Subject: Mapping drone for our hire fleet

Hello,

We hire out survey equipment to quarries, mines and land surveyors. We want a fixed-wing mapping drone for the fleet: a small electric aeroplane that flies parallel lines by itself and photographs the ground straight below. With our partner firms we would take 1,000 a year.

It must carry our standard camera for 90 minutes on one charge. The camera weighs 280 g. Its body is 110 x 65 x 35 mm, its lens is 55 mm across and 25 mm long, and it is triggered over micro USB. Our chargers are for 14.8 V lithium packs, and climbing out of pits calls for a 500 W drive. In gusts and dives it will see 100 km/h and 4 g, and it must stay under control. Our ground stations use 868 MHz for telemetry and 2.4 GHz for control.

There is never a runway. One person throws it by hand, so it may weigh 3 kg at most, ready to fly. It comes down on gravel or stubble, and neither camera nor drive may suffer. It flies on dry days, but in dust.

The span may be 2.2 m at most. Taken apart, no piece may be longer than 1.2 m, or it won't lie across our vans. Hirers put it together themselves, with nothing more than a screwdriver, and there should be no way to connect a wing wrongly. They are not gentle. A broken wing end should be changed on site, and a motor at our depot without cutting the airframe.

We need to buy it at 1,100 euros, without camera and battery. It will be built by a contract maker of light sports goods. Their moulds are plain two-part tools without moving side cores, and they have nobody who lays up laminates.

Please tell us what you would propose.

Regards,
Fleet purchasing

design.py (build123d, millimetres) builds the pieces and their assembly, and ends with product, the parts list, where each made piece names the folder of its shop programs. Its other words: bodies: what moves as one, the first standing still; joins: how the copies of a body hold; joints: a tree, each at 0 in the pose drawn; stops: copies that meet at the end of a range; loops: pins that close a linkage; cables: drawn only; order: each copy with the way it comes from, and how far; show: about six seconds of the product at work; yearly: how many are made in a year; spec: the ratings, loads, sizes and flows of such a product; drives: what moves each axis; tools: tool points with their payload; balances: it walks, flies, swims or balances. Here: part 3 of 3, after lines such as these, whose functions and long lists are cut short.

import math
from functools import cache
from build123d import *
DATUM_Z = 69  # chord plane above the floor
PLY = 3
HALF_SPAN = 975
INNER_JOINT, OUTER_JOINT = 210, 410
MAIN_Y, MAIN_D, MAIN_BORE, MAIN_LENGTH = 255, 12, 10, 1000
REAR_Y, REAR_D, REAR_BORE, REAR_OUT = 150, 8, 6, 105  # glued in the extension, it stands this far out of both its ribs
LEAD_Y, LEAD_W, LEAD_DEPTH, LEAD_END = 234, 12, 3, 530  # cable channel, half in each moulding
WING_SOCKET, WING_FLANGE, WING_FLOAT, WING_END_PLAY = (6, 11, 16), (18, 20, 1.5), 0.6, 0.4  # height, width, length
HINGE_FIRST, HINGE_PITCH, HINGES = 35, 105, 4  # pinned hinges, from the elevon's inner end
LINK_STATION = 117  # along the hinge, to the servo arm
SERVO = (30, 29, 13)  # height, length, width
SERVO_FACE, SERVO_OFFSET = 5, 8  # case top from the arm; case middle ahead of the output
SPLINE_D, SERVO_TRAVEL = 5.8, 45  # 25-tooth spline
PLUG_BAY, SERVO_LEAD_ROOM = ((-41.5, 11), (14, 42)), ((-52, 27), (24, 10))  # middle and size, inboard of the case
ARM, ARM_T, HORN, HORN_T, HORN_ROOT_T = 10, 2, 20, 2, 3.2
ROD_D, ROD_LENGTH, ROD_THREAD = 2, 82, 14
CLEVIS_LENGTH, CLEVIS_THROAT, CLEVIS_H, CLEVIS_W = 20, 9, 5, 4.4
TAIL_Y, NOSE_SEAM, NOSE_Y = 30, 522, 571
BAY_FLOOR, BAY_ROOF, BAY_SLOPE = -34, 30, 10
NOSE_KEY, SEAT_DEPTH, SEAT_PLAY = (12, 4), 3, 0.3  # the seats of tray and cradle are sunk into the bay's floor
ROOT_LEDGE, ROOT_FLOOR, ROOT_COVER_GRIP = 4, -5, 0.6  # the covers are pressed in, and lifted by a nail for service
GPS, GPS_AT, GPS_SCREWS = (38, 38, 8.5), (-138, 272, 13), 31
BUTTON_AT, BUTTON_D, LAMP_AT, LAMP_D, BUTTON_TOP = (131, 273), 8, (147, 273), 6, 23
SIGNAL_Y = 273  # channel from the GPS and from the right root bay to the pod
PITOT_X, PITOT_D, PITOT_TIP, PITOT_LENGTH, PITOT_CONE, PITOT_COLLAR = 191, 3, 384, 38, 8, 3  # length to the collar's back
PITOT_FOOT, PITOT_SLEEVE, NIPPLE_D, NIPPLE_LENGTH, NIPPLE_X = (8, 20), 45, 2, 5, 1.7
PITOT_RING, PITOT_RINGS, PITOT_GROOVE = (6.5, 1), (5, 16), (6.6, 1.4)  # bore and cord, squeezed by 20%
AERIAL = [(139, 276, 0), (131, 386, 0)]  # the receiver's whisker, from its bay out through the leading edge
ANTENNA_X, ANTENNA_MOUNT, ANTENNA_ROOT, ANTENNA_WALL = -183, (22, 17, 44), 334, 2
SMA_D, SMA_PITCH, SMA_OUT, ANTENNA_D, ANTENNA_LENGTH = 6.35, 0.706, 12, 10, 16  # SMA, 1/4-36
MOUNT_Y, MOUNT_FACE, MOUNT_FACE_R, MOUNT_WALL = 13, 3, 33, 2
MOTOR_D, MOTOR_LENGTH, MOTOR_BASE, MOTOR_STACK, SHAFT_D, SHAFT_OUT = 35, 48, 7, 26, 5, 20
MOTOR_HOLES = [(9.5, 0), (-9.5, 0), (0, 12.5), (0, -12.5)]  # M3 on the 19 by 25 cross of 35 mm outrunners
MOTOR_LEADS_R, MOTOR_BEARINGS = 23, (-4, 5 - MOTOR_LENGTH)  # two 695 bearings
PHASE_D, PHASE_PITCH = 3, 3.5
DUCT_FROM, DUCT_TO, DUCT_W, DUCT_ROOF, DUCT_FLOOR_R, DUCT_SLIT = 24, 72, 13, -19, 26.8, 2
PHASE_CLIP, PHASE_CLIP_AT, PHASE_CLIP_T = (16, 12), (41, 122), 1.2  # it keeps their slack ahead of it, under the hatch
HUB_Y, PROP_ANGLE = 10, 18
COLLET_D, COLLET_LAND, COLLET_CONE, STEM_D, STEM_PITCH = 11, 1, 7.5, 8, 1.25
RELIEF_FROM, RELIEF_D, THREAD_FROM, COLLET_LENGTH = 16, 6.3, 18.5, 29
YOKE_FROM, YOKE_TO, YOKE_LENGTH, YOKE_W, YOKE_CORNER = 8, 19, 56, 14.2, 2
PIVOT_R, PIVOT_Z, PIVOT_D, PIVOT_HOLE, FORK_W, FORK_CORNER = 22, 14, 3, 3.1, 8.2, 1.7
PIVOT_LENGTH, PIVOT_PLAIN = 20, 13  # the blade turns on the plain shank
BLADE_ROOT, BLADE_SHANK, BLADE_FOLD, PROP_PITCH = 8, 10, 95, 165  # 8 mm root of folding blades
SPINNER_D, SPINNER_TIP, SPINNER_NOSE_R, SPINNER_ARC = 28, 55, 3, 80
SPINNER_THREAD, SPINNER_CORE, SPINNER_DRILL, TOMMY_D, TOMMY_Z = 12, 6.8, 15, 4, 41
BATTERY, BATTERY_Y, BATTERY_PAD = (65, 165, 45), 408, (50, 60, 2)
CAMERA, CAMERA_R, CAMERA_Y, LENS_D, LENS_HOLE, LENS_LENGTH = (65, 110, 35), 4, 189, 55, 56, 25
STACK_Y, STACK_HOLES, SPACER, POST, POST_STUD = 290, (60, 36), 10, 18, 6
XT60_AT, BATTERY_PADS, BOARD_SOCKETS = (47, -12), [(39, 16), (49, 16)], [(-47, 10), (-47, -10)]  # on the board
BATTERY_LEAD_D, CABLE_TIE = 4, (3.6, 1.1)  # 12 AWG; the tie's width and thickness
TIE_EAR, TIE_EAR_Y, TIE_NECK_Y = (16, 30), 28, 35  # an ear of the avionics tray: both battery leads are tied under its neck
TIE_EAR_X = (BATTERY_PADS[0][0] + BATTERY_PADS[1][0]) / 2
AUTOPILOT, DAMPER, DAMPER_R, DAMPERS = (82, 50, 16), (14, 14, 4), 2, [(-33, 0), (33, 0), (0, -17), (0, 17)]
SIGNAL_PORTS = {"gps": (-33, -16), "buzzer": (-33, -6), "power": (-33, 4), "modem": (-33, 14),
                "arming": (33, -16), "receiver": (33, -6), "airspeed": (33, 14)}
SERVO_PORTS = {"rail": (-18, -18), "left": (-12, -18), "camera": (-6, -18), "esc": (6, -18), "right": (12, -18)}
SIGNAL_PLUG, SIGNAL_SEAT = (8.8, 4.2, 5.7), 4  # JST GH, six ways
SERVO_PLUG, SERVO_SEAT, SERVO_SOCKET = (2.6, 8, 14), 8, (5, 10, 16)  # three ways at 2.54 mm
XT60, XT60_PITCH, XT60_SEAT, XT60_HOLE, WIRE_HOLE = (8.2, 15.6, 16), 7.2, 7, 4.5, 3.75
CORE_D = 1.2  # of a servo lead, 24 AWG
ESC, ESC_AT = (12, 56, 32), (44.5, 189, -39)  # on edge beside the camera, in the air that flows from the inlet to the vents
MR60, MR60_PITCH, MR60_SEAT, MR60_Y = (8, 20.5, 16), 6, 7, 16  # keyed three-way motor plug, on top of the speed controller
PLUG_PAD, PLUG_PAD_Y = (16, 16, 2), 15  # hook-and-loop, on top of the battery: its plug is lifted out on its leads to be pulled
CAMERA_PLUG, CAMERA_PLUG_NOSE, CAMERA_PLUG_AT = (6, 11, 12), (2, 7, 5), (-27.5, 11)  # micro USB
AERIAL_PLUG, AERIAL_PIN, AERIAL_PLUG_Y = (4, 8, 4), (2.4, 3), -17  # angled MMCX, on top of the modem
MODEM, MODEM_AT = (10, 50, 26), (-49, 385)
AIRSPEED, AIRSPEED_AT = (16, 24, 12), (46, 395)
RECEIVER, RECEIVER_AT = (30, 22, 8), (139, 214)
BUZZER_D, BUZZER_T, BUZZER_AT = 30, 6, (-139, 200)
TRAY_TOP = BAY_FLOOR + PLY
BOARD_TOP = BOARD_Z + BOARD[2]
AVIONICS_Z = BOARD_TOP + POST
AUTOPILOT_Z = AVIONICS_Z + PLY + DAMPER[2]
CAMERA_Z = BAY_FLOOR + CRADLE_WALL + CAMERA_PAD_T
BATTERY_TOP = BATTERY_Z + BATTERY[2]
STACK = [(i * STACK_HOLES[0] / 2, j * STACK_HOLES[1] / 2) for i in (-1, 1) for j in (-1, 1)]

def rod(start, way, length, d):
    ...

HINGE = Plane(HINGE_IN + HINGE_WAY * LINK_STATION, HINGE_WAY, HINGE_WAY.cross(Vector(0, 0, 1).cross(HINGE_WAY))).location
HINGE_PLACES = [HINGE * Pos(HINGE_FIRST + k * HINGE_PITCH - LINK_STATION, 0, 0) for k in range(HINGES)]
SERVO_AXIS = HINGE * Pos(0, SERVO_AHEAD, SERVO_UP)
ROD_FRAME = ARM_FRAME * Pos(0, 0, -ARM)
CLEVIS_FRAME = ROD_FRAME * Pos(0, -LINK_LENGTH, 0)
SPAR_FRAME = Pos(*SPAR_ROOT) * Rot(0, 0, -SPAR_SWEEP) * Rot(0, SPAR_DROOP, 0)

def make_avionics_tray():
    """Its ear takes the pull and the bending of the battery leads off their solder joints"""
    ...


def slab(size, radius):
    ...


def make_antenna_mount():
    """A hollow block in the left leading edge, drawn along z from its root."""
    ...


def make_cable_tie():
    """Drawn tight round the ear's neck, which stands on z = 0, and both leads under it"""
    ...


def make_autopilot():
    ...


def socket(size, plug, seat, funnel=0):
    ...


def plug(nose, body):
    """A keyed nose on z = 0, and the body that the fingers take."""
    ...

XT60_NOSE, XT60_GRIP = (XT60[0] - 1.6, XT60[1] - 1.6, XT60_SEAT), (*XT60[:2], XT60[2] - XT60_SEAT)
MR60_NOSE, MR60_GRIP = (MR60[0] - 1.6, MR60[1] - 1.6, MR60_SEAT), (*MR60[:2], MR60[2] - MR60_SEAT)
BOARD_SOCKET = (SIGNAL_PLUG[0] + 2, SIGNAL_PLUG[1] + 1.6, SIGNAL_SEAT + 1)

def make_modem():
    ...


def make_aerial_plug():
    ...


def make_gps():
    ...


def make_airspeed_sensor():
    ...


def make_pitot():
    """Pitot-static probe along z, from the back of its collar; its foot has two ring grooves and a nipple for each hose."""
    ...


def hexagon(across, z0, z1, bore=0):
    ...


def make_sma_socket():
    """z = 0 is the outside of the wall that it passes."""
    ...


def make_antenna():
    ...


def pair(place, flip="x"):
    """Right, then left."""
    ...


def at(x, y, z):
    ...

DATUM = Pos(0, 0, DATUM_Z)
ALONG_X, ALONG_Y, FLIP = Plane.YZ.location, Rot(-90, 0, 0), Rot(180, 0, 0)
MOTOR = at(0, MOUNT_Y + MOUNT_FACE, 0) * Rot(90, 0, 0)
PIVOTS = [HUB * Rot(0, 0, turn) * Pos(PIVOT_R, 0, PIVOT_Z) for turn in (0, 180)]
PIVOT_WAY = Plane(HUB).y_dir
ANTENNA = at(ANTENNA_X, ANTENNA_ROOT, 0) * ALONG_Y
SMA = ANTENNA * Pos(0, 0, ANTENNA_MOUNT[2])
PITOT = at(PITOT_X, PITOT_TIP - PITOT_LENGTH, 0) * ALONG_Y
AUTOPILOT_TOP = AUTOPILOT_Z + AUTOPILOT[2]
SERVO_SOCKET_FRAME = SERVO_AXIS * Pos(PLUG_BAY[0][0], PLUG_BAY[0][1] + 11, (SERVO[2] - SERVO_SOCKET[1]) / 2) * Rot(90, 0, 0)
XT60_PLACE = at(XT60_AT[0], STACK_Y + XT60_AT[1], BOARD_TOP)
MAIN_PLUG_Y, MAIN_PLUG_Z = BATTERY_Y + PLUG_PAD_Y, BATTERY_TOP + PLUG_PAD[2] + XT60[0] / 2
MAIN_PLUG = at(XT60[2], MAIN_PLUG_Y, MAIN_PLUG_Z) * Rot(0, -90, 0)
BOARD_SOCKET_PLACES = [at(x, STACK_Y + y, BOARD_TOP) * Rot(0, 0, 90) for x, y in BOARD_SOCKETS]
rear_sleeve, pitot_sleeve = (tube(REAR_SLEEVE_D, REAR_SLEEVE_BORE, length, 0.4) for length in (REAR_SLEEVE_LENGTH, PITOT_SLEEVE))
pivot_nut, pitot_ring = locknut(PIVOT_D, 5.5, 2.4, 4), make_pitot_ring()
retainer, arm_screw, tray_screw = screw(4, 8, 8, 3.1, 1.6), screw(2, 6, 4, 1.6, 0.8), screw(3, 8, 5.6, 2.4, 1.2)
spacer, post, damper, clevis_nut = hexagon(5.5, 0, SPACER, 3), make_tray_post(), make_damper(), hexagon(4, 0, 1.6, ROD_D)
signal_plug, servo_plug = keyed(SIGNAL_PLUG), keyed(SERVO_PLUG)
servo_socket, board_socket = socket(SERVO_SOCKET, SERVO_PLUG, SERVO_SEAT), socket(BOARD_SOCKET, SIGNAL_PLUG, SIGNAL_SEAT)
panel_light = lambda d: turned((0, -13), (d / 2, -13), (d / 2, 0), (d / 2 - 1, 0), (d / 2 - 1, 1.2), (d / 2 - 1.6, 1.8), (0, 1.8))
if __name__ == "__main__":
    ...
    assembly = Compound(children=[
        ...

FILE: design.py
        XT60_PLACE * socket(XT60, XT60_NOSE, XT60_SEAT),  # Controller socket-1
        XT60_PLACE * Pos(0, 0, XT60[2] - XT60_SEAT) * plug(XT60_NOSE, XT60_GRIP),  # Controller plug-1
        at(XT60[2] / 2, MAIN_PLUG_Y, BATTERY_TOP) * slab(PLUG_PAD, 2),  # Plug pad-1
        MAIN_PLUG * socket(XT60, XT60_NOSE, XT60_SEAT),  # Battery socket-1
        MAIN_PLUG * Pos(0, 0, XT60[2] - XT60_SEAT) * plug(XT60_NOSE, XT60_GRIP),  # Battery plug-1
        *[place * board_socket for place in BOARD_SOCKET_PLACES],  # Board socket
        *[at(x, STACK_Y + y, BOARD_TOP) * post for x, y in STACK],  # Tray post
        at(0, STACK_Y, AVIONICS_Z) * make_avionics_tray(),  # Avionics tray-1
        at(TIE_EAR_X, STACK_Y + TIE_NECK_Y, AVIONICS_Z) * make_cable_tie(),  # Cable tie-1
        *[at(x, STACK_Y + y, BAY_FLOOR) * FLIP * tray_screw for x, y in STACK],  # Tray screw
        *[at(x, STACK_Y + y, AVIONICS_Z + PLY) * tray_screw for x, y in STACK],  # Tray screw
        *[at(x, STACK_Y + y, AVIONICS_Z + PLY) * damper for x, y in DAMPERS],  # Damper
        at(0, STACK_Y, AUTOPILOT_Z) * make_autopilot(),  # Autopilot-1
        *[at(x, STACK_Y + y, AUTOPILOT_TOP - SIGNAL_SEAT) * signal_plug for x, y in SIGNAL_PORTS.values()],  # Signal plug
        *[place * Pos(0, 0, BOARD_SOCKET[2] - SIGNAL_SEAT) * signal_plug for place in BOARD_SOCKET_PLACES],  # Signal plug
        *[at(x, STACK_Y + y, AUTOPILOT_TOP - SERVO_SEAT) * servo_plug for x, y in SERVO_PORTS.values()],  # Servo plug
        *[place * Pos(0, 0, SERVO_SOCKET[2] - SERVO_SEAT) * servo_plug for place in pair(SERVO_SOCKET_FRAME, "y")],  # Servo plug
        at(*MODEM_AT, TRAY_TOP) * make_modem(),  # Modem-1
        at(*MODEM_AT, TRAY_TOP) * Pos(0, AERIAL_PLUG_Y, MODEM[2]) * make_aerial_plug(),  # Aerial plug-1
        at(*AIRSPEED_AT, TRAY_TOP) * make_airspeed_sensor(),  # Airspeed sensor-1
        at(*RECEIVER_AT, ROOT_FLOOR) * slab(RECEIVER, 2),  # Receiver-1
        at(*BUZZER_AT, ROOT_FLOOR) * rod((0, 0, 0), (0, 0, 1), BUZZER_T, BUZZER_D),  # Buzzer-1
        at(*GPS_AT) * make_gps(),  # Satellite receiver-1
        at(*BUTTON_AT, BUTTON_TOP) * panel_light(BUTTON_D),  # Arming button-1
        at(*LAMP_AT, BUTTON_TOP) * panel_light(LAMP_D),  # Status lamp-1
        PITOT * FLIP * pitot_sleeve,  # Pitot sleeve-1
        PITOT * make_pitot(),  # Pitot probe-1
        *[PITOT * Pos(0, 0, -z) * pitot_ring for z in PITOT_RINGS],  # Pitot ring
        ANTENNA * make_antenna_mount(),  # Antenna mount-1
        SMA * make_sma_socket(),  # Antenna socket-1
        SMA * hexagon(8, 0, 2, SMA_D),  # Antenna nut-1
        SMA * Pos(0, 0, SMA_OUT - 5) * make_antenna(),  # Antenna-1
    ])


# ================================================================ product
X, Y, Z = Vector(1, 0, 0), Vector(0, 1, 0), Vector(0, 0, 1)
SIDES = (("right", 1, 1), ("left", 2, -1))  # name, number of its copies, sign of x
BLACK_FOAM = "#2b2825 plastic"


def made(name, material, finish, **more):
    return {name: {"folder": name.lower().replace(" ", "_"), "material": material, "finish": finish, **more}}


def bought(name, what, material, finish, grams, **more):
    return {name: {"bought": what, "material": material, "finish": finish, "grams": grams, **more}}


def thread(male, d, pitch, start, end, **more):
    return {"male": male, "d": d, "pitch": pitch, "from": list(start), "to": list(end), **more}


def copies(name, *numbers):
    return [f"{name}-{n}" for n in numbers]


def put(names, way, travel):
    return {"put": [names] if isinstance(names, str) else names, "from": list(way), "travel": travel}


def on_side(place, sign, axis=None):
    """Where a frame of the right wing stands on either wing, or which way one of its axes points there."""
    v = (DATUM * place).position if axis is None else getattr(Plane(place), axis + "_dir")
    return Vector(sign * v.X, v.Y, v.Z)


def lead(d, finish, *points, sign=1):
    """A cable in the airframe, through (x, y, z, direction) in the aircraft's frame."""
    return {"d": d, "finish": finish, "through": [["frame", [sign * x, y, z + DATUM_Z], list(Vector(sign * u, v, w).normalized())]
                                                  for x, y, z, (u, v, w) in points]}


def ribbon(colours, across, *points, sign=1):
    """Cores side by side along one way; `across` says roughly in which direction they lie."""
    def core(step):
        for x, y, z, way in points:
            way = Vector(way).normalized()
            side = (Vector(across) - way * way.dot(Vector(across))).normalized()
            yield (*(Vector(x, y, z) + side * step * CORE_D), way)
    return [lead(CORE_D, colour, *core(k - (len(colours) - 1) / 2), sign=sign) for k, colour in enumerate(colours)]


def by_servo(x, y, way):
    """A point of a lead in the servo's plug bay, from the servo's frame."""
    frame = Plane(SERVO_AXIS)
    return (*frame.from_local_coords((x, y, (SERVO[2] - SERVO_SOCKET[1]) / 2)), frame.x_dir * way[0] + frame.y_dir * way[1])


def port(name):
    """The end of a lead, in its plug on the autopilot."""
    ports, out = (SIGNAL_PORTS, SIGNAL_PLUG[2] - SIGNAL_SEAT) if name in SIGNAL_PORTS else (SERVO_PORTS, SERVO_PLUG[2] - SERVO_SEAT)
    return ports[name][0], STACK_Y + ports[name][1], AUTOPILOT_TOP + out, -Z


MOTOR_NAME = "brushless outrunner motor 3548, 650 rpm/V, 14.8 V 500 W"
HINGE_NAME = "pinned nylon hinge 16 x 22"
SERVO_NAME = "digital servo 20 g, metal gears 280:1, 5 V, 0.35 N m"
FOAM_PIECES = ["Lower shell", "Upper shell", "Nose cap", "Hatch", "Fin",
               *(f"{name} {side}" for name in ("Root cover", "Extension", "Extension cover", "Panel", "Spar cover", "Elevon") for side, _, _ in SIDES)]
PIECES = {}

for entry in [
    # Solid black EPO bead foam of FOAM_DENSITY, a quarter as heavy as plain moulded foam
    *(made(name, "foam", BLACK_FOAM) for name in FOAM_PIECES),
    made("Skid", "ABS", "black plastic"),
    made("Inner rib", "plywood", "#2b2825 paint"),
    made("Outer rib", "plywood", "#2b2825 paint"),
    *(made(name, "plywood", "plywood") for name in ("Tie rib", "Tongue", "Nut plate", "Battery tray", "Avionics tray")),
    made("Servo cover", "ABS", "black plastic"),
    made("Linkage guard", "ABS", "black plastic"),
    made("Damper", "foam", "grey plastic"),
    made("Camera pad", "foam", "grey plastic"),
    made("Camera cradle", "ABS", "dark grey plastic"),
    made("Motor mount", "PA6-GF30", "black plastic"),
    made("Antenna mount", "ASA", BLACK_FOAM),
    made("Horn", "PA6", "black plastic"),
    made("Pushrod", "stainless steel 304", "stainless steel",
         threads=[thread(True, ROD_D, 0.4, (0, 0, 0), (0, 0, ROD_THREAD)), thread(True, ROD_D, 0.4, (0, 0, ROD_LENGTH), (0, 0, ROD_LENGTH - ROD_THREAD))]),
    made("Motor plate", "aluminium 5052-H32", "black aluminium"),
    made("Collet", "aluminium 7075-T6", "aluminium", threads=[thread(True, STEM_D, STEM_PITCH, (0, 0, THREAD_FROM), (0, 0, COLLET_LENGTH), left=True)]),
    made("Driver", "aluminium 6061-T6", "aluminium"),
    made("Yoke", "aluminium 7075-T6", "aluminium"),
    made("Spinner", "aluminium 6061-T6", "aluminium", threads=[thread(False, STEM_D, STEM_PITCH, (0, 0, YOKE_TO), (0, 0, YOKE_TO + SPINNER_THREAD), left=True)]),
    made("Power board", "FR4", "green plastic"),
    bought("Main joiner", "carbon tube 12 x 10 x 1000", "carbon fibre", "black plastic", 54),
    bought("Rear joiner", "carbon tube 8 x 6 x 410", "carbon fibre", "black plastic", 14),
    bought("Rear sleeve", "glass-fibre tube 10 x 8.2 x 110", "glass fibre", "dark grey plastic", 5),
    # Spar (GJ 10 N m2) and main sleeves (GJ 29 N m2) are glued into every rib, and make one torsion tube from pod to elevon tip; at each joint
    # the two joiners hand its torque on as a couple. 77% of the roll power is left at 61 km/h and 48% at 100; it would reverse at 168 km/h.
    bought("Spar", "carbon tube 10 x 8 x 430, braided at 45 degrees over lengthwise fibres", "carbon fibre", "black plastic", 19),
    # GJ is 0.5 N m2: under its air load the elevon's tip twists by about a degree
    bought("Torque tube", "carbon tube 5 x 4 x 350, braided at 45 degrees", "carbon fibre", "black plastic", 4),
    bought("Body sleeve", "carbon tube 14 x 12.2 x 420, braided at 45 degrees", "carbon fibre", "black plastic", 24),
    bought("Extension sleeve", "carbon tube 14 x 12.2 x 200, braided at 45 degrees", "carbon fibre", "black plastic", 11.5),
    bought("Panel sleeve", "carbon tube 14 x 12.2 x 90, braided at 45 degrees", "carbon fibre", "black plastic", 5),
    # Its three prongs bite into the plywood, and are not drawn
    bought("T-nut", "short T-nut M4 for 3 mm plywood", "steel", "zinc steel", 1.4, threads=[thread(False, 4, 0.7, (0, 0, 0), (0, 0, PLY + 1))]),
    bought("Wing screw", "nylon pan screw M4x8", "PA6", "black plastic", 0.3, threads=[thread(True, 4, 0.7, (0, 0, 0), (0, 0, -8))]),
    {"Magnet": {"bought": "MAGNET 8x2"}},
    bought("Wing leaf", HINGE_NAME, "PA6", "black plastic", 0.3),
    bought("Elevon leaf", HINGE_NAME, "PA6", "black plastic", 0.2),
    bought("Camera window", "protective filter glass 52 x 2, hard coated", "glass", "clear", 11),
    bought("Servo", SERVO_NAME, "PA6", "black plastic", 18),
    bought("Servo output", SERVO_NAME, "brass", "brass", 2, threads=[thread(False, 2, 0.4, (-ARM_T / 2, 0, 0), (-7, 0, 0))]),
    bought("Servo arm", "double servo arm, 25 teeth, 2 mm eyes", "PA6", "black plastic", 0.5),
    {"Arm screw": {"bought": "ISO7045 M2x6"}},
    bought("Clevis", "nylon clevis M2", "PA6", "black plastic", 0.4, threads=[thread(False, ROD_D, 0.4, (0, CLEVIS_LENGTH, 0), (0, CLEVIS_THROAT, 0))]),
    {"Clevis nut": {"bought": "ISO4032 M2"}},
    bought("Clevis pin", "ground clevis pin 2 mm, with head and clip groove", "stainless steel 304", "stainless steel", 0.2),
    {"Clevis clip": {"bought": "DIN6799 1.5"}},
    bought("Motor stator", MOTOR_NAME, "aluminium", "copper", 88, threads=[thread(False, 3, 0.5, (x, y, 0), (x, y, -MOTOR_BASE)) for x, y in MOTOR_HOLES]),
    bought("Motor rotor", MOTOR_NAME, "steel", "blackened steel", 68),
    bought("Motor bearing", MOTOR_NAME, "steel", "steel", 2.5),
    {"Mount insert": {"bought": "INSERT M3x5"}},
    {"Motor screw": {"bought": "ISO7380 M3x6"}},  # set with removable threadlocker, like the spinner, spacers, posts and tray screws
    bought("Blade", "folding propeller blade 13 x 6.5, 8 mm root", "PA6-GF30", "#a8a290 plastic", 8),
    # A blade pulls with 650 N at 10,000 rpm, which bends the plain shank with 440 MPa
    bought("Pivot screw", "propeller shank bolt M3 x 20, plain for 13 mm, class 12.9", "steel", "blackened steel", 1.5,
           threads=[thread(True, PIVOT_D, 0.5, (0, 0, -PIVOT_PLAIN), (0, 0, -PIVOT_LENGTH))]),
    {"Pivot nut": {"bought": "ISO10511 M3"}},
    bought("Speed controller", "brushless speed controller 60 A, 4S, with brake and MR60 motor socket", "aluminium", "blue plastic", 60),
    bought("Motor plug", "MR60 plug, 3 ways, 60 A", "PA6", "yellow plastic", 4),
    bought("Phase clip", "self-adhesive cable clip for three 3 mm leads", "PA6", "black plastic", 0.4),
    bought("Cable tie", "cable tie 3.6 mm", "PA6", "black plastic", 0.3, flexible=True),
    bought("Battery", "lithium polymer battery 4S 14.8 V 10 Ah, with 60 A protection and thermistor", "plastic", "#1c2230 plastic", 800),
    bought("Battery pad", "hook-and-loop pad 50 x 60, self-adhesive", "PA6", "black fabric", 2),
    bought("Plug pad", "hook-and-loop pad 16 x 16, self-adhesive", "PA6", "black fabric", 0.3),
    bought("Battery strap", "hook-and-loop strap 20 mm", "fabric", "red fabric", 4, flexible=True),
    bought("Camera strap", "hook-and-loop strap 15 mm", "fabric", "black fabric", 3, flexible=True),
    bought("Camera", "survey camera 24 MP with 20 mm lens and its own cell", "plastic", "dark grey plastic", 280),
    bought("Board spacer", "aluminium hex spacer M3 x 10", "aluminium", "aluminium", 0.5, threads=[thread(False, 3, 0.5, (0, 0, 0), (0, 0, SPACER))]),
    bought("Tray post", "aluminium hex standoff M3 x 18, male and female", "aluminium", "aluminium", 1.2,
           threads=[thread(True, 3, 0.5, (0, 0, 0), (0, 0, -POST_STUD)), thread(False, 3, 0.5, (0, 0, POST), (0, 0, POST - 8))]),
    {"Tray screw": {"bought": "ISO7045 M3x8"}},
    bought("Battery socket", "XT60 connector, male, 60 A", "PA6", "yellow plastic", 3),
    bought("Battery plug", "XT60 plug, female, 60 A", "PA6", "yellow plastic", 4),
    bought("Controller socket", "XT60 connector, female, 60 A", "PA6", "yellow plastic", 4),
    bought("Controller plug", "XT60 plug, male, 60 A", "PA6", "yellow plastic", 3),
    bought("Camera plug", "micro USB plug", "PA6", "black plastic", 1.5),
    bought("Aerial plug", "MMCX plug, angled", "brass", "brass", 0.8),
    bought("Board socket", "JST GH socket, 6 ways", "PA6", "white plastic", 0.3),
    bought("Signal plug", "JST GH plug, 6 ways", "PA6", "white plastic", 0.2),
    bought("Servo plug", "servo plug, 3 ways, 2.54 mm", "PA6", "black plastic", 0.5),
    bought("Servo socket", "servo socket, 3 ways, 2.54 mm", "PA6", "black plastic", 0.8),
    bought("Wing plug", "self-mating wing plug with flange, 3 ways, 3 A", "PA6", "black plastic", 2.1),
    bought("Wing socket", "self-mating wing socket with funnel and flange, floating, 3 ways, 3 A", "PA6", "black plastic", 1.6),
    bought("Autopilot", "autopilot 5 V 2 W, with gyros, accelerometers, barometer and log card", "ABS", "grey plastic", 38),
    bought("Modem", "telemetry modem 868 MHz, 5 V 0.5 W", "ABS", "blue plastic", 14),
    bought("Airspeed sensor", "differential pressure sensor, 5 V", "ABS", "green plastic", 4),
    bought("Receiver", "control receiver 2.4 GHz, 5 V", "ABS", "dark grey plastic", 6),
    bought("Buzzer", "piezo buzzer 5 V", "ABS", "black plastic", 4),
    bought("Satellite receiver", "satellite receiver with compass, 5 V", "ABS", "#57524a plastic", 17),
    bought("Arming button", "arming push button 8 mm, 5 V", "ABS", "black plastic", 2),
    bought("Status lamp", "LED indicator 6 mm, 5 V 0.1 W", "ABS", "#40100c plastic", 1),
    bought("Pitot probe", "pitot-static probe 3 mm with 8 mm plug-in foot", "aluminium", "aluminium", 4),
    {"Pitot ring": {"bought": "ORING 6.5x1"}},
    # A side load of 10 N at the probe's tip presses this sleeve into the foam with 0.2 MPa
    bought("Pitot sleeve", "glass-fibre tube 10 x 8.2 x 45", "glass fibre", "dark grey plastic", 2),
    bought("Antenna socket", "SMA bulkhead socket", "brass", "brass", 4, threads=[thread(True, SMA_D, SMA_PITCH, (0, 0, 0), (0, 0, SMA_OUT))]),
    bought("Antenna nut", "SMA nut 1/4-36", "brass", "chrome", 0.5, threads=[thread(False, SMA_D, SMA_PITCH, (0, 0, 0), (0, 0, 2))]),
    bought("Antenna", "stub antenna 868 MHz, SMA", "ABS", "black plastic", 3, threads=[thread(False, SMA_D, SMA_PITCH, (0, 0, 0), (0, 0, 5))]),
]:
    PIECES.update(entry)

BODIES = {"frame": ["Lower shell-1"],
          "propeller": ["Motor rotor-1", "Collet-1", "Driver-1", "Yoke-1", "Spinner-1", *copies("Pivot screw", 1, 2), *copies("Pivot nut", 1, 2)],
          "blade 1": ["Blade-1"], "blade 2": ["Blade-2"]}
MOVES = [{"name": "propeller", "type": "hinge", "on": "frame", "moves": "propeller", "at": list(MOTOR.position), "axis": list(Y)},
         *({"name": f"blade {n}", "type": "hinge", "on": "propeller", "moves": f"blade {n}", "at": list(PIVOTS[n - 1].position),
            "axis": list(PIVOT_WAY * -sign), "range": [0, BLADE_FOLD], "holds_by": "load"} for _, n, sign in SIDES)]
# 0.0147 N m an ampere: rated at 34 A, peak at 42 A. The winding suits the propeller: standing, full throttle draws 33 A at 14.8 V
# (8,100 rpm, 0.46 N m) and 41 A on a full pack, well under the 60 A of controller and pack. In flight it runs up to 10,000 rpm.
# The autopilot starts the motor only when it has felt the throw, so the blades are folded and still while they pass the hand.
DRIVES = [{"joint": "propeller", "by": ["Motor stator-1", "Motor rotor-1"], "rated": 0.48, "peak": 0.6, "speed": 48600}]
STOPS = [{"joint": f"blade {n}", "at": end, "between": [f"Blade-{n}", "Yoke-1"]} for n in (1, 2) for end in (0, BLADE_FOLD)]
LOOPS = []
ELEVON_TRAVEL = 21

GLUED = [("Lower shell-1", ["Upper shell-1", "Skid-1", "Nose cap-1", "Battery tray-1", "Camera cradle-1", "Body sleeve-1", "Motor mount-1",
                            "Speed controller-1", "Receiver-1", "Buzzer-1", "Pitot sleeve-1", "Antenna mount-1", "Phase clip-1",
                            *copies("Rear sleeve", 1, 2), *copies("Inner rib", 1, 2)]),
         ("Body sleeve-1", copies("Inner rib", 1, 2)),
         ("Upper shell-1", ["Nose cap-1", "Body sleeve-1", "Motor mount-1", "Antenna mount-1", "Satellite receiver-1", "Pitot sleeve-1", *copies("Rear sleeve", 1, 2),
                            *copies("Fin", 1, 2), *copies("Nut plate", 1, 2), *copies("Inner rib", 1, 2), *copies("Magnet", 1, 2, 3, 4)]),
         ("Hatch-1", copies("Magnet", 5, 6, 7, 8)),
         ("Skid-1", ["Camera window-1"]),
         ("Root cover right-1", ["Arming button-1", "Status lamp-1"]),
         ("Battery tray-1", ["Battery pad-1", "Modem-1", "Airspeed sensor-1"]),
         ("Plug pad-1", ["Battery-1", "Battery socket-1"]),
         ("Camera cradle-1", ["Camera pad-1"]),
         ("Avionics tray-1", copies("Damper", 1, 2, 3, 4)),
         ("Autopilot-1", copies("Damper", 1, 2, 3, 4)),
         *((f"Nut plate-{n}", [f"T-nut-{n}"]) for n in (1, 2, 3, 4))]
JOINS = [*([f"Magnet-{n}", f"Magnet-{n + 4}", "magnet"] for n in (1, 2, 3, 4)),
         *([f"Battery strap-{n}", held, "tie"] for n in (1, 2) for held in ("Battery-1", "Battery tray-1")),
         *([f"Camera strap-{n}", held, "tie"] for n in (1, 2) for held in ("Camera-1", "Camera cradle-1")),
         ["Cable tie-1", "Avionics tray-1", "tie"],
         *([f"Pitot ring-{n}", name, "press"] for n in (1, 2) for name in ("Pitot probe-1", "Pitot sleeve-1")),
         *([f"Clevis pin-{n}", f"Clevis-{n}", "press"] for n in (1, 2, 3, 4)),
         *([name, "Power board-1", "solder"] for name in ("Controller socket-1", *copies("Board socket", 1, 2))),
         *([f"Mount insert-{n}", "Motor mount-1", "press"] for n in (1, 2, 3, 4)),  # set with heat
         *([f"Root cover {side}-1", "Upper shell-1", "press"] for side, _, _ in SIDES),
         ["Battery plug-1", "Battery socket-1", "press"], ["Controller plug-1", "Controller socket-1", "press"],
         ["Motor plug-1", "Speed controller-1", "press"], ["Camera plug-1", "Camera-1", "press"], ["Aerial plug-1", "Modem-1", "press"],
         *([f"Servo plug-{len(SERVO_PORTS) + n}", f"Servo socket-{n}", "press"] for n in (1, 2)),
         *([f"Signal plug-{n + 1}", "Autopilot-1", "press"] for n in range(len(SIGNAL_PORTS))),
         *([f"Signal plug-{len(SIGNAL_PORTS) + n}", f"Board socket-{n}", "press"] for n in (1, 2)),
         *([f"Servo plug-{n + 1}", "Autopilot-1", "press"] for n in range(len(SERVO_PORTS))),
         *([f"Wing plug-{n}", f"Wing socket-{n}", "press"] for n in (1, 2, 3, 4)),
         ["Collet-1", "Motor rotor-1", "clamp"]]  # a split cone that the spinner draws into the driver, not a screwed collar


def nut_steps(n):
    """A T-nut goes into its plate, and the plate into its pocket."""
    return [{"group": f"nut {n}", "steps": [{"put": [f"Nut plate-{n}"]}, put(f"T-nut-{n}", Z, 10)]}, put(f"@nut {n}", -Z, 25)]


WING_STEPS = []
for side, n, sign in SIDES:
    extension, cover, panel, spar_cover, elevon = (f"{name} {side}-1" for name in ("Extension", "Extension cover", "Panel", "Spar cover", "Elevon"))
    outboard, along, below_rod = X * sign, on_side(HINGE, sign, "x"), -on_side(ROD_FRAME, sign, "z")
    forward, ahead, spar_way = on_side(HINGE, sign, "y"), on_side(ROD_FRAME, sign, "y"), on_side(SPAR_FRAME, sign, "x")
    hinge_axis = list(along * -sign)  # a positive angle raises the trailing edge
    wing_leaves, elevon_leaves = (copies(name, *range(n, 2 * HINGES + 1, 2)) for name in ("Wing leaf", "Elevon leaf"))
    BODIES.update({f"{side} elevon": [elevon, f"Horn-{n}", f"Torque tube-{n}", *elevon_leaves],
                   f"{side} servo": [f"Servo output-{n}", f"Servo arm-{n}", f"Arm screw-{n}"],
                   f"{side} pushrod": [f"Pushrod-{n}", *(f"{name}-{k}" for name in ("Clevis", "Clevis nut", "Clevis pin", "Clevis clip") for k in (n, n + 2))]})
    MOVES += [{"name": f"{side} servo", "type": "hinge", "on": "frame", "moves": f"{side} servo", "at": list(on_side(SERVO_AXIS * Pos(-SERVO_FACE - 2, 0, 0), sign)),
               "axis": hinge_axis, "range": [-SERVO_TRAVEL, SERVO_TRAVEL]},
              {"name": f"{side} pushrod", "type": "hinge", "on": f"{side} servo", "moves": f"{side} pushrod", "at": list(on_side(ROD_FRAME, sign)), "axis": hinge_axis},
              {"name": f"{side} elevon", "type": "hinge", "on": "frame", "moves": f"{side} elevon", "at": list(on_side(HINGE_PLACES[1], sign)), "axis": hinge_axis,
               "range": [-ELEVON_TRAVEL, ELEVON_TRAVEL]}]
    LOOPS.append({"between": [f"{side} pushrod", f"{side} elevon"], "at": list(on_side(CLEVIS_FRAME, sign)), "axis": hinge_axis})
    DRIVES.append({"joint": f"{side} servo", "by": [f"Servo-{n}", f"Servo output-{n}"], "rated": 0.25, "peak": 0.35, "speed": 430})
    # Servo cover and guard are self-adhesive, and the servo and its socket are bedded in silicone: all peel off
    extension_tubes, panel_tubes = [f"Extension sleeve-{n}", f"Rear joiner-{n}"], [f"Panel sleeve-{n}", f"Spar-{n}", f"Rear sleeve-{n + 2}"]
    GLUED += [(extension, [cover, *extension_tubes, f"Tongue-{n}", f"Nut plate-{n + 2}", f"Inner rib-{n + 2}", f"Outer rib-{n}"]),
              (cover, [*extension_tubes, f"Tongue-{n}"]),
              (f"Inner rib-{n + 2}", [*extension_tubes, f"Wing plug-{n}"]),
              (f"Outer rib-{n}", extension_tubes),
              (panel, [spar_cover, *panel_tubes, f"Tie rib-{n}", f"Tongue-{n + 2}", f"Outer rib-{n + 2}",
                       f"Servo-{n}", f"Servo socket-{n}", f"Servo cover-{n}", f"Linkage guard-{n}", *wing_leaves]),
              (spar_cover, [*panel_tubes, f"Tongue-{n + 2}"]),
              (f"Tie rib-{n}", panel_tubes),
              (f"Outer rib-{n + 2}", [*panel_tubes[:2], f"Wing plug-{n + 2}"]),
              (f"Servo-{n}", [f"Servo cover-{n}"]),
              (elevon, [f"Torque tube-{n}", f"Horn-{n}", *elevon_leaves]),
              (f"Torque tube-{n}", [f"Horn-{n}"])]
    JOINS.append([f"Servo arm-{n}", f"Servo output-{n}", "press"])  # on the spline, under the arm screw
    WING_STEPS += [
        # The lead between the two connectors is laid in the open channel, before the cover goes on
        {"group": f"{side} extension", "steps": [
            {"put": [extension]}, *nut_steps(n + 2), put([*extension_tubes, f"Tongue-{n}", f"Wing plug-{n}", f"Wing socket-{n + 2}"], -Z, 25),
            put(cover, -Z, 30), put(f"Inner rib-{n + 2}", -outboard, REAR_OUT + 10), put(f"Outer rib-{n}", outboard, REAR_OUT + 10)]},
        {"group": f"{side} linkage", "steps": [
            {"put": [f"Pushrod-{n}"]}, put(f"Clevis nut-{n}", -ahead, 20), put(f"Clevis-{n}", -ahead, 20),
            put(f"Clevis nut-{n + 2}", ahead, 20), put(f"Clevis-{n + 2}", ahead, 20), put(f"Servo arm-{n}", ahead, 15),
            put(f"Clevis pin-{n + 2}", -along, 12), put(f"Clevis clip-{n + 2}", below_rod, 8),
            put([f"Servo-{n}", f"Servo output-{n}"], -along, 15), put(f"Arm screw-{n}", along, 12)]},
        {"group": f"{side} horn", "steps": [{"put": [f"Torque tube-{n}"]}, put(f"Horn-{n}", -along, LINK_STATION + 10)]},
        {"group": f"{side} elevon", "steps": [{"put": [elevon]}, put(f"@{side} horn", -Z, 15),
                                              *(put(list(leaves), forward, 15) for leaves in zip(wing_leaves, elevon_leaves))]},
        {"group": f"{side} spar", "steps": [{"put": [f"Tie rib-{n}"]}, put([f"Panel sleeve-{n}", f"Rear sleeve-{n + 2}"], -outboard, 40),
                                            put(f"Spar-{n}", spar_way, 100)]},
        # The panel's lead goes through the tie rib and into the open channel with its plug and socket; the servo plugs in under its own cover
        {"group": f"{side} panel", "steps": [
            {"put": [panel]}, put([f"@{side} spar"], -Z, 30), put([f"Tongue-{n + 2}", f"Wing plug-{n + 2}", f"Servo socket-{n}"], -Z, 25),
            put(spar_cover, -Z, 30), put(f"Outer rib-{n + 2}", -outboard, 45), put(f"@{side} elevon", -Y, 100),
            put(f"@{side} linkage", -Z, 35), put(f"Clevis pin-{n}", along, 12), put(f"Clevis clip-{n}", below_rod, 8),
            {"put": [f"Servo plug-{len(SERVO_PORTS) + n}"], "path": [list(forward * -(SERVO_SEAT + 0.5)), list(Z * -20)]},
            put([f"Servo cover-{n}", f"Linkage guard-{n}"], -Z, 25)]},
        put(f"@{side} extension", outboard, 340), put(f"Wing screw-{n}", -Z, 25),
        put(f"@{side} panel", outboard, 130), put(f"Wing screw-{n + 2}", -Z, 25)]
JOINS += [[name, other, "glue"] for name, others in GLUED for other in others]

ORDER = [
    {"put": ["Lower shell-1"]}, put("Skid-1", -Z, 40), put("Camera window-1", Z, 70),
    {"group": "tray", "steps": [{"put": ["Battery tray-1"]}, put(copies("Board spacer", 1, 2, 3, 4), Z, 10), put(copies("Tray screw", 1, 2, 3, 4), -Z, 12),
                                put(["Battery pad-1", "Modem-1", "Airspeed sensor-1"], Z, 15)]},
    put("@tray", Z, 60),
    # All that has a buried lead or hose goes in while the shells are open, and the lead is laid in its channel at once
    put(["Camera cradle-1", "Body sleeve-1", "Receiver-1", "Buzzer-1", "Pitot sleeve-1", "Phase clip-1",
         *copies("Rear sleeve", 1, 2), *copies("Wing socket", 1, 2)], Z, 60),
    {"group": "antenna", "steps": [{"put": ["Antenna mount-1"]}, put("Antenna socket-1", -Y, 55), put("Antenna nut-1", Y, 15), put("Antenna-1", Y, 12)]},
    put("@antenna", Y, 30), put(["Camera pad-1", "Aerial plug-1"], Z, 60),
    {"group": "mount", "steps": [{"put": ["Motor mount-1"]}, put(copies("Mount insert", 1, 2, 3, 4), -Y, 15)]},
    {"group": "arming cover", "steps": [{"put": ["Root cover right-1"]}, put(["Arming button-1", "Status lamp-1"], Z, 20)]},
    {"group": "upper shell", "steps": [{"put": ["Upper shell-1"]}, *nut_steps(1), *nut_steps(2), put("Satellite receiver-1", Z, 20), put("@arming cover", Z, 30)]},
    put("@upper shell", Z, 80), put("Nose cap-1", Y, 30), put("@mount", -Y, 50),
    put("Inner rib-1", X, 15), put("Inner rib-2", -X, 15),
    put([*copies("Fin", 1, 2), *copies("Magnet", 1, 2, 3, 4), "Root cover left-1"], Z, 60),
    # From here on everything comes out again: the probe forward, the motor through the tail, and the rest through the hatch
    {"group": "pitot", "steps": [{"put": ["Pitot probe-1"]}, put("Pitot ring-1", -Y, 25), put("Pitot ring-2", -Y, 15)]},
    put("@pitot", Y, 35),
    # The motor's plug goes in first; its leads are pressed into the duct, drawn forward as the motor follows, and laid in their clip
    {"group": "motor", "steps": [{"put": ["Motor plate-1"]}, put(["Motor stator-1", "Motor rotor-1", *copies("Motor bearing", 1, 2)], Y, 30),
                                 put(copies("Motor screw", 1, 2, 3, 4), -Y, 15)]},
    put("@motor", -Y, 60), put(copies("Motor screw", 5, 6, 7, 8), -Y, 15),
    {"put": ["Speed controller-1"], "path": [[0, 0, 28], [-15, 0, 0], [0, 0, 80]]}, put("Motor plug-1", Z, 90),
    # The battery socket's two leads are soldered to the board on the bench
    {"group": "board", "steps": [{"put": ["Power board-1"]}, put(["Controller socket-1", *copies("Board socket", 1, 2)], Z, 10)]},
    put("@board", Z, 100),
    put([*copies("Tray post", 1, 2, 3, 4), "Controller plug-1", *copies("Signal plug", len(SIGNAL_PORTS) + 1, len(SIGNAL_PORTS) + 2)], Z, 100),
    put("Avionics tray-1", Z, 80), put([*copies("Tray screw", 5, 6, 7, 8), *copies("Damper", 1, 2, 3, 4)], Z, 80),
    {"put": ["Cable tie-1"], "in_place": "tied"}, put("Autopilot-1", Z, 80),
    put([*copies("Signal plug", *range(1, len(SIGNAL_PORTS) + 1)), *copies("Servo plug", *range(1, len(SERVO_PORTS) + 1))], Z, 60),
    put("Main joiner-1", X, 720), *WING_STEPS,
    put("Camera-1", Z, 130), {"put": ["Battery-1"], "path": [[0, 0, 3], [0, -6, 0], [0, 0, 130]]},  # its nose goes under the hatch's sill
    # The straps are laid in open before tray and cradle are glued, and only closed here
    {"put": [*copies("Camera strap", 1, 2), *copies("Battery strap", 1, 2)], "in_place": "threaded"},
    put(["Camera plug-1", "Plug pad-1"], Z, 60), put("Battery socket-1", Z, 60), put("Battery plug-1", -X, 12),
    {"group": "propeller", "steps": [{"put": ["Yoke-1"]}, put(copies("Blade", 1, 2), -Y, 20), put("Pivot screw-1", PIVOT_WAY, 25), put("Pivot screw-2", -PIVOT_WAY, 25),
                                     put("Pivot nut-1", -PIVOT_WAY, 10), put("Pivot nut-2", PIVOT_WAY, 10)]},
    put("Collet-1", -Y, 25), put("Driver-1", -Y, 35), put("@propeller", -Y, 30), put("Spinner-1", -Y, 20),
    {"group": "hatch", "steps": [{"put": ["Hatch-1"]}, put(copies("Magnet", 5, 6, 7, 8), -Z, 15)]},
    put("@hatch", Z, 50),
]

# Supply rails
#   14.8 V, 34 A (42 A peak): battery with its own protection, XT60 plug, 12 AWG leads, shunt on the power board, second XT60 plug,
#             12 AWG leads, 60 A speed controller, MR60 plug, three phase leads, motor. Both regulators hang behind the shunt.
#   5 V, 2 A: 2 A fuse, first regulator, six-core lead, autopilot; through it the satellite receiver, modem, control receiver,
#             airspeed sensor, lamp and buzzer (0.9 A in all). The same lead brings the battery's voltage and current.
#   5 V, 3 A: 2 A fuse at battery voltage, second regulator, six-core lead, the autopilot's servo rail, three-core leads, both servos (1.2 A each at stall).
#             Each regulator has a polymer output capacitor of 40 milliohms: the loop crosses over at 20 kHz, with 65 degrees of margin.
# Signals
#   Each servo (its potentiometer is inside) has a pulse output of the autopilot, with a connector at both wing joints and a plug beside the servo.
#   The speed controller has a third output; it commutates without an encoder, and brakes by shorting the phases.
#   The fourth output triggers the camera, which runs on its own cell. The sensors and radios each have their own port.
#   The arming button enables and cuts the motor's and servos' outputs; the battery plug is the hard disconnect.
# Every plug on the autopilot takes supply and ground from the rails inside it.
RED, BLACK, ORANGE, GREY, CLEAR = "red rubber", "black rubber", "orange rubber", "grey rubber", "white rubber"
TWO_CORES, THREE_CORES = (RED, BLACK), ("brown rubber", RED, ORANGE)
PLUG_TOP, XT60_Y = BOARD_TOP + 2 * XT60[2] - XT60_SEAT, STACK_Y + XT60_AT[1]
SOCKET_TOP, MODEM_TOP = BOARD_TOP + BOARD_SOCKET[2] + SIGNAL_PLUG[2] - SIGNAL_SEAT, TRAY_TOP + MODEM[2]
NIPPLE_Y, NIPPLE_Z = AIRSPEED_AT[1] - AIRSPEED[1] / 2 - 1, TRAY_TOP + AIRSPEED[2] / 2
ESC_X, ESC_FRONT, ESC_TOP, POLE = ESC_AT[0], ESC_AT[1] + ESC[1] / 2, ESC_AT[2] + ESC[2], XT60_PITCH / 2
TIE_Y, TIE_Z, CLIP_Z = STACK_Y + TIE_NECK_Y, AVIONICS_Z - BATTERY_LEAD_D / 2, BAY_FLOOR + SEAT_DEPTH + PHASE_CLIP_T + PHASE_D / 2
CABLES = [
    # Battery to its plug, and socket to the board: the lengths past the tie are enough to lift the pair out of the hatch
    lead(4, BLACK, (-24, BATTERY_Y - 70, BATTERY_TOP, Z), (-33, BATTERY_Y - 52, 33, (-0.4, 0.9, 0)), (-35, MAIN_PLUG_Y - 12, 26, (0.2, 1, -0.15)),
         (XT60_SEAT - XT60[2], MAIN_PLUG_Y + POLE, MAIN_PLUG_Z, X)),
    lead(4, RED, (-15, BATTERY_Y - 70, BATTERY_TOP, Z), (-24, BATTERY_Y - 52, 33, (-0.4, 0.9, 0)), (-27, MAIN_PLUG_Y - 19, 26, (0.2, 1, -0.15)),
         (XT60_SEAT - XT60[2], MAIN_PLUG_Y - POLE, MAIN_PLUG_Z, X)),
    *(lead(BATTERY_LEAD_D, colour, (x, STACK_Y + y, BOARD_TOP, Z), *((TIE_EAR_X + way * BATTERY_LEAD_D / 2, TIE_Y + step, TIE_Z, Y) for step in (-2, 9)),
           (44 + 3 * way, MAIN_PLUG_Y - 26, 14, (0, 0.9, 0.3)), (XT60[2], MAIN_PLUG_Y + way * POLE, MAIN_PLUG_Z, -X))
      for (x, y), way, colour in zip(BATTERY_PADS, (-1, 1), (RED, BLACK))),
    # Board to speed controller, over the sleeve
    lead(4, BLACK, (XT60_AT[0], XT60_Y - POLE, PLUG_TOP, Z), (46, 261, 18.5, -Y), (45, 240, 0, (0, -0.5, -0.85)), (ESC_X, ESC_FRONT, ESC_TOP - 10, -Y)),
    lead(4, RED, (XT60_AT[0], XT60_Y + POLE, PLUG_TOP, Z), (46, 262, 24, -Y), (45, 236, 3, (0, -0.5, -0.85)), (ESC_X, ESC_FRONT, ESC_TOP - 4, -Y)),
    # The motor's own leads run through the mount's duct and the clip to the open hatch
    *(lead(PHASE_D, colour, *((PHASE_PITCH * k, y, -MOTOR_LEADS_R, Y) for y in (MOUNT_Y + MOUNT_FACE + MOTOR_BASE, DUCT_TO + 3)),
           (22 + 2 * k, 96 - 3 * k, -26, (0.85, 0.5, -0.1)), *((PHASE_CLIP_AT[0] + PHASE_PITCH * k, PHASE_CLIP_AT[1] + step, CLIP_Z, Y) for step in (-4, 4)),
           (ESC_X + PHASE_PITCH * k, 154, 1, (0, 0.7, 0.7)), (ESC_X + PHASE_PITCH * k, ESC_AT[1] + MR60_Y - 16 + 2 * k, 17 + 3 * k, Y),
           (ESC_X, ESC_AT[1] + MR60_Y + k * MR60_PITCH, ESC_TOP + MR60_GRIP[2], -Z)) for k, colour in zip((-1, 0, 1), (RED, "yellow rubber", BLACK))),
    *ribbon(THREE_CORES, X, (ESC_X - 2, ESC_AT[1] - 8, ESC_TOP, Z), (35, 198, 14, (-0.3, 0.8, 0.5)), (18, 240, 36, (-0.3, 0.9, 0.3)), (7, 263, 40, (-0.1, 1, 0)), port("esc")),
    *ribbon(TWO_CORES, X, (CAMERA_PLUG_AT[0], CAMERA_Y + CAMERA_PLUG_AT[1], CAMERA_Z + CAMERA[2] + CAMERA_PLUG[2], Z), (-20, 222, 36, (0.4, 0.9, 0.1)),
            (-7, 262, 42, (0.1, 1, 0)), port("camera")),
    lead(2, RED, (BOARD_SOCKETS[0][0], STACK_Y + BOARD_SOCKETS[0][1], SOCKET_TOP, Z), (-49.5, 300, 23, Z), (-41, 297, 31.5, (1, -0.37, 0)), port("power")),
    lead(2, RED, (BOARD_SOCKETS[1][0], STACK_Y + BOARD_SOCKETS[1][1], SOCKET_TOP, Z), (-46, 279, 24, (0.1, 0, 1)), (-30, 276, 42, (1, -0.25, 0)), port("rail")),
    lead(2, BLACK, (GPS_AT[0] - 3, SIGNAL_Y, GPS_AT[2], -Z), (GPS_AT[0] - 3, SIGNAL_Y, 7, -Z), (GPS_AT[0] + 4.5, SIGNAL_Y, -0.5, X), (-78, SIGNAL_Y, 0, X),
         (-55, SIGNAL_Y, 18, (0.45, 0, 0.9)), (-41, SIGNAL_Y + 0.5, 33, X), port("gps")),
    *ribbon(TWO_CORES, (-1, 1, 0), (BUZZER_AT[0], BUZZER_AT[1] + BUZZER_D / 2, -2, Y), (-122, LEAD_Y - 3, 0.5, X), (-76, LEAD_Y - 3, 0.5, X), (-54, 256, 19, (0.2, 0.85, 0.5)),
         (-39, 280, 32, (0.8, 0.55, 0)), port("buzzer")),
    lead(2, GREY, (MODEM_AT[0], MODEM_AT[1], MODEM_TOP, Z), (-47, 352, 22, (0.1, -0.9, 0.4)), (-37, 313, 34, (0.4, -0.9, 0)), port("modem")),
    lead(2, "#b87333 rubber", (MODEM_AT[0], MODEM_AT[1] + AERIAL_PLUG_Y - AERIAL_PLUG[1] + 2, MODEM_TOP + 2, -Y), (-60, 333, -1, (-0.8, -0.55, 0.1)), (-84, 324, 0, (-1, -0.25, 0)),
         (-166, 303.5, 0, (-1, -0.2, 0)), (ANTENNA_X, 320, 0, Y), (ANTENNA_X, ANTENNA_ROOT + ANTENNA_MOUNT[2] - ANTENNA_WALL - 3, 0, Y)),
    lead(2, GREY, (*AIRSPEED_AT, TRAY_TOP + AIRSPEED[2], Z), (57, 374, -1, (0.15, -0.8, 0.55)), (53, 330, 26, (-0.3, -0.9, 0.3)), (39, 311, 33, (-0.65, -0.75, 0)), port("airspeed")),
    # Both hoses have a loop behind the probe's sleeve: it gives the 30 mm that bring their joints out of the leading edge
    *(lead(3, CLEAR, (AIRSPEED_AT[0] + 4 * way, NIPPLE_Y, NIPPLE_Z, -Y), (52 + 3 * way, 346, -11, (0.35, -0.8, 0.5)), (80, 325 + 2.5 * way, 0, (1, -0.25, 0)),
           *((x, y + NIPPLE_X * way, -1.5, (1, -0.25, 0)) for x, y in ((120, 315), (150, 307.5))),  # under the receiver's whisker
           (167.5 + NIPPLE_X * way, 286, 0, -Y), (179, 273.5 + NIPPLE_X * way, 0, X),
           *((PITOT_X - NIPPLE_X * way, y, 0, Y) for y in (286, PITOT_TIP - PITOT_LENGTH - PITOT_FOOT[1] - 1))) for way in (-1, 1)),
    *ribbon(THREE_CORES, (1, 1, 0), (RECEIVER_AT[0] - 9, RECEIVER_AT[1] + RECEIVER[1] / 2, 0, Y), (122, LEAD_Y - 2, 0.5, -X), (76, LEAD_Y - 3, 0.5, -X), (54, 256, 19, (-0.2, 0.85, 0.5)),
         (39, 280, 32, (-0.8, 0.55, 0)), port("receiver")),
    lead(1.5, GREY, (RECEIVER_AT[0], RECEIVER_AT[1] + RECEIVER[1] / 2, 1.5, (0, 1, 0.3)), (AERIAL[0][0], MAIN_Y, 8.8, Y), (138.7, 280, 0.7, (-0.07, 1, 0)), (*AERIAL[1][:2], 0.7, (-0.07, 1, 0))),
    *(core for (x, y), shift in ((BUTTON_AT, 2), (LAMP_AT, -2))
      for core in ribbon(TWO_CORES, Y, (x, y, BUTTON_TOP - 13, -Z), (x - 9, y + shift, 0.5, -X), (78, y + shift, 0.5, -X),
                         (55, y + shift, 18, (-0.45, 0, 0.9)), (41, y + 1 + shift / 2, 33, -X), port("arming"))),
]
for side, n, sign in SIDES:
    x, y, z, down = port(side)
    CABLES += [
        *ribbon(THREE_CORES, Y, (INNER_JOINT - WING_SOCKET[2], LEAD_Y, 0, -X), (140, LEAD_Y + 2, 0, -X), (74, LEAD_Y + 2, 0, -X), (52, 239, 22, (-0.55, 0.15, 0.8)),
                (21, 263, 40, (-0.7, 0.7, 0)), (abs(x), y, z, down), sign=sign),
        *ribbon(THREE_CORES, Y, (INNER_JOINT + WING_SOCKET[2], LEAD_Y, 0, X), (OUTER_JOINT - WING_SOCKET[2], LEAD_Y, 0, X), sign=sign),
        *ribbon(THREE_CORES, Z, (OUTER_JOINT + WING_SOCKET[2], LEAD_Y, 0, X), (522, LEAD_Y, 0, X), by_servo(-47, 28.5, (1, 0)),
                by_servo(PLUG_BAY[0][0], PLUG_BAY[0][1] + 11, (0, -1)), sign=sign),
        *ribbon(THREE_CORES, Z, by_servo(PLUG_BAY[0][0], PLUG_BAY[0][1] - 11, (0, -1)), by_servo(-SERVO_FACE - SERVO[0], -5.5, (1, 0)), sign=sign)]

product = {
    "name": "Fixed-wing mapping drone",
    "yearly": 1000,
    "pieces": PIECES,
    "bodies": BODIES,
    "joins": JOINS,
    "joints": MOVES,
    "loops": LOOPS,
    "stops": STOPS,
    "drives": DRIVES,
    "tools": [{"on": "Camera cradle-1", "at": [0, CAMERA_Y, DATUM_Z + CAMERA_Z], "payload_kg": 0.28}],
    "balances": True,  # it flies
    "cables": CABLES,
    "order": ORDER,
    "show": [{"move": {"right servo": 45, "left servo": 45, "propeller": 360}, "seconds": 1, "steady": True},  # climb
             {"move": {"right servo": -45, "left servo": -45, "propeller": 1080}, "seconds": 1, "steady": True},  # descend
             {"move": {"right servo": 45, "left servo": -45, "propeller": 1800}, "seconds": 1, "steady": True},  # turn onto the next line
             {"move": {"right servo": -45, "left servo": 45, "propeller": 2520}, "seconds": 1, "steady": True},
             {"move": {"right servo": 0, "left servo": 0, "propeller": 2880}, "seconds": 1},
             {"move": {"right servo": 25, "left servo": 25, "blade 1": 90, "blade 2": 90}, "seconds": 1}],  # flare, with the blades folded
    # 500 W is the climb; the cruise takes 75 W, so that 148 Wh last 90 minutes with a fifth in reserve.
    "spec": {"size": [2 * HALF_SPAN, NOSE_Y + SPINNER_TIP - HUB_Y, None], "grams": 2400, "volts": 14.8, "watts": 500, "run_hours": 1.5,
             "work": [{"drive": f"{side} servo", "by": "motor", "out": f"{side} elevon", "travel": 40, "newtons": 150, "rated": 250} for side, _, _ in SIDES],
             # The outer panels' lift at 4 g, the elevons' air load at 100 km/h, and the motor's peak torque
             "loads": [*({"on": f"Panel {side}-1", "newtons": 22, "way": list(Z), "at": [sign * 630, 180, DATUM_Z]} for side, _, sign in SIDES),
                       *({"joint": f"{side} elevon", "newton_metres": 0.15} for side, _, _ in SIDES),
                       {"joint": "propeller", "newton_metres": 0.6}]},
}
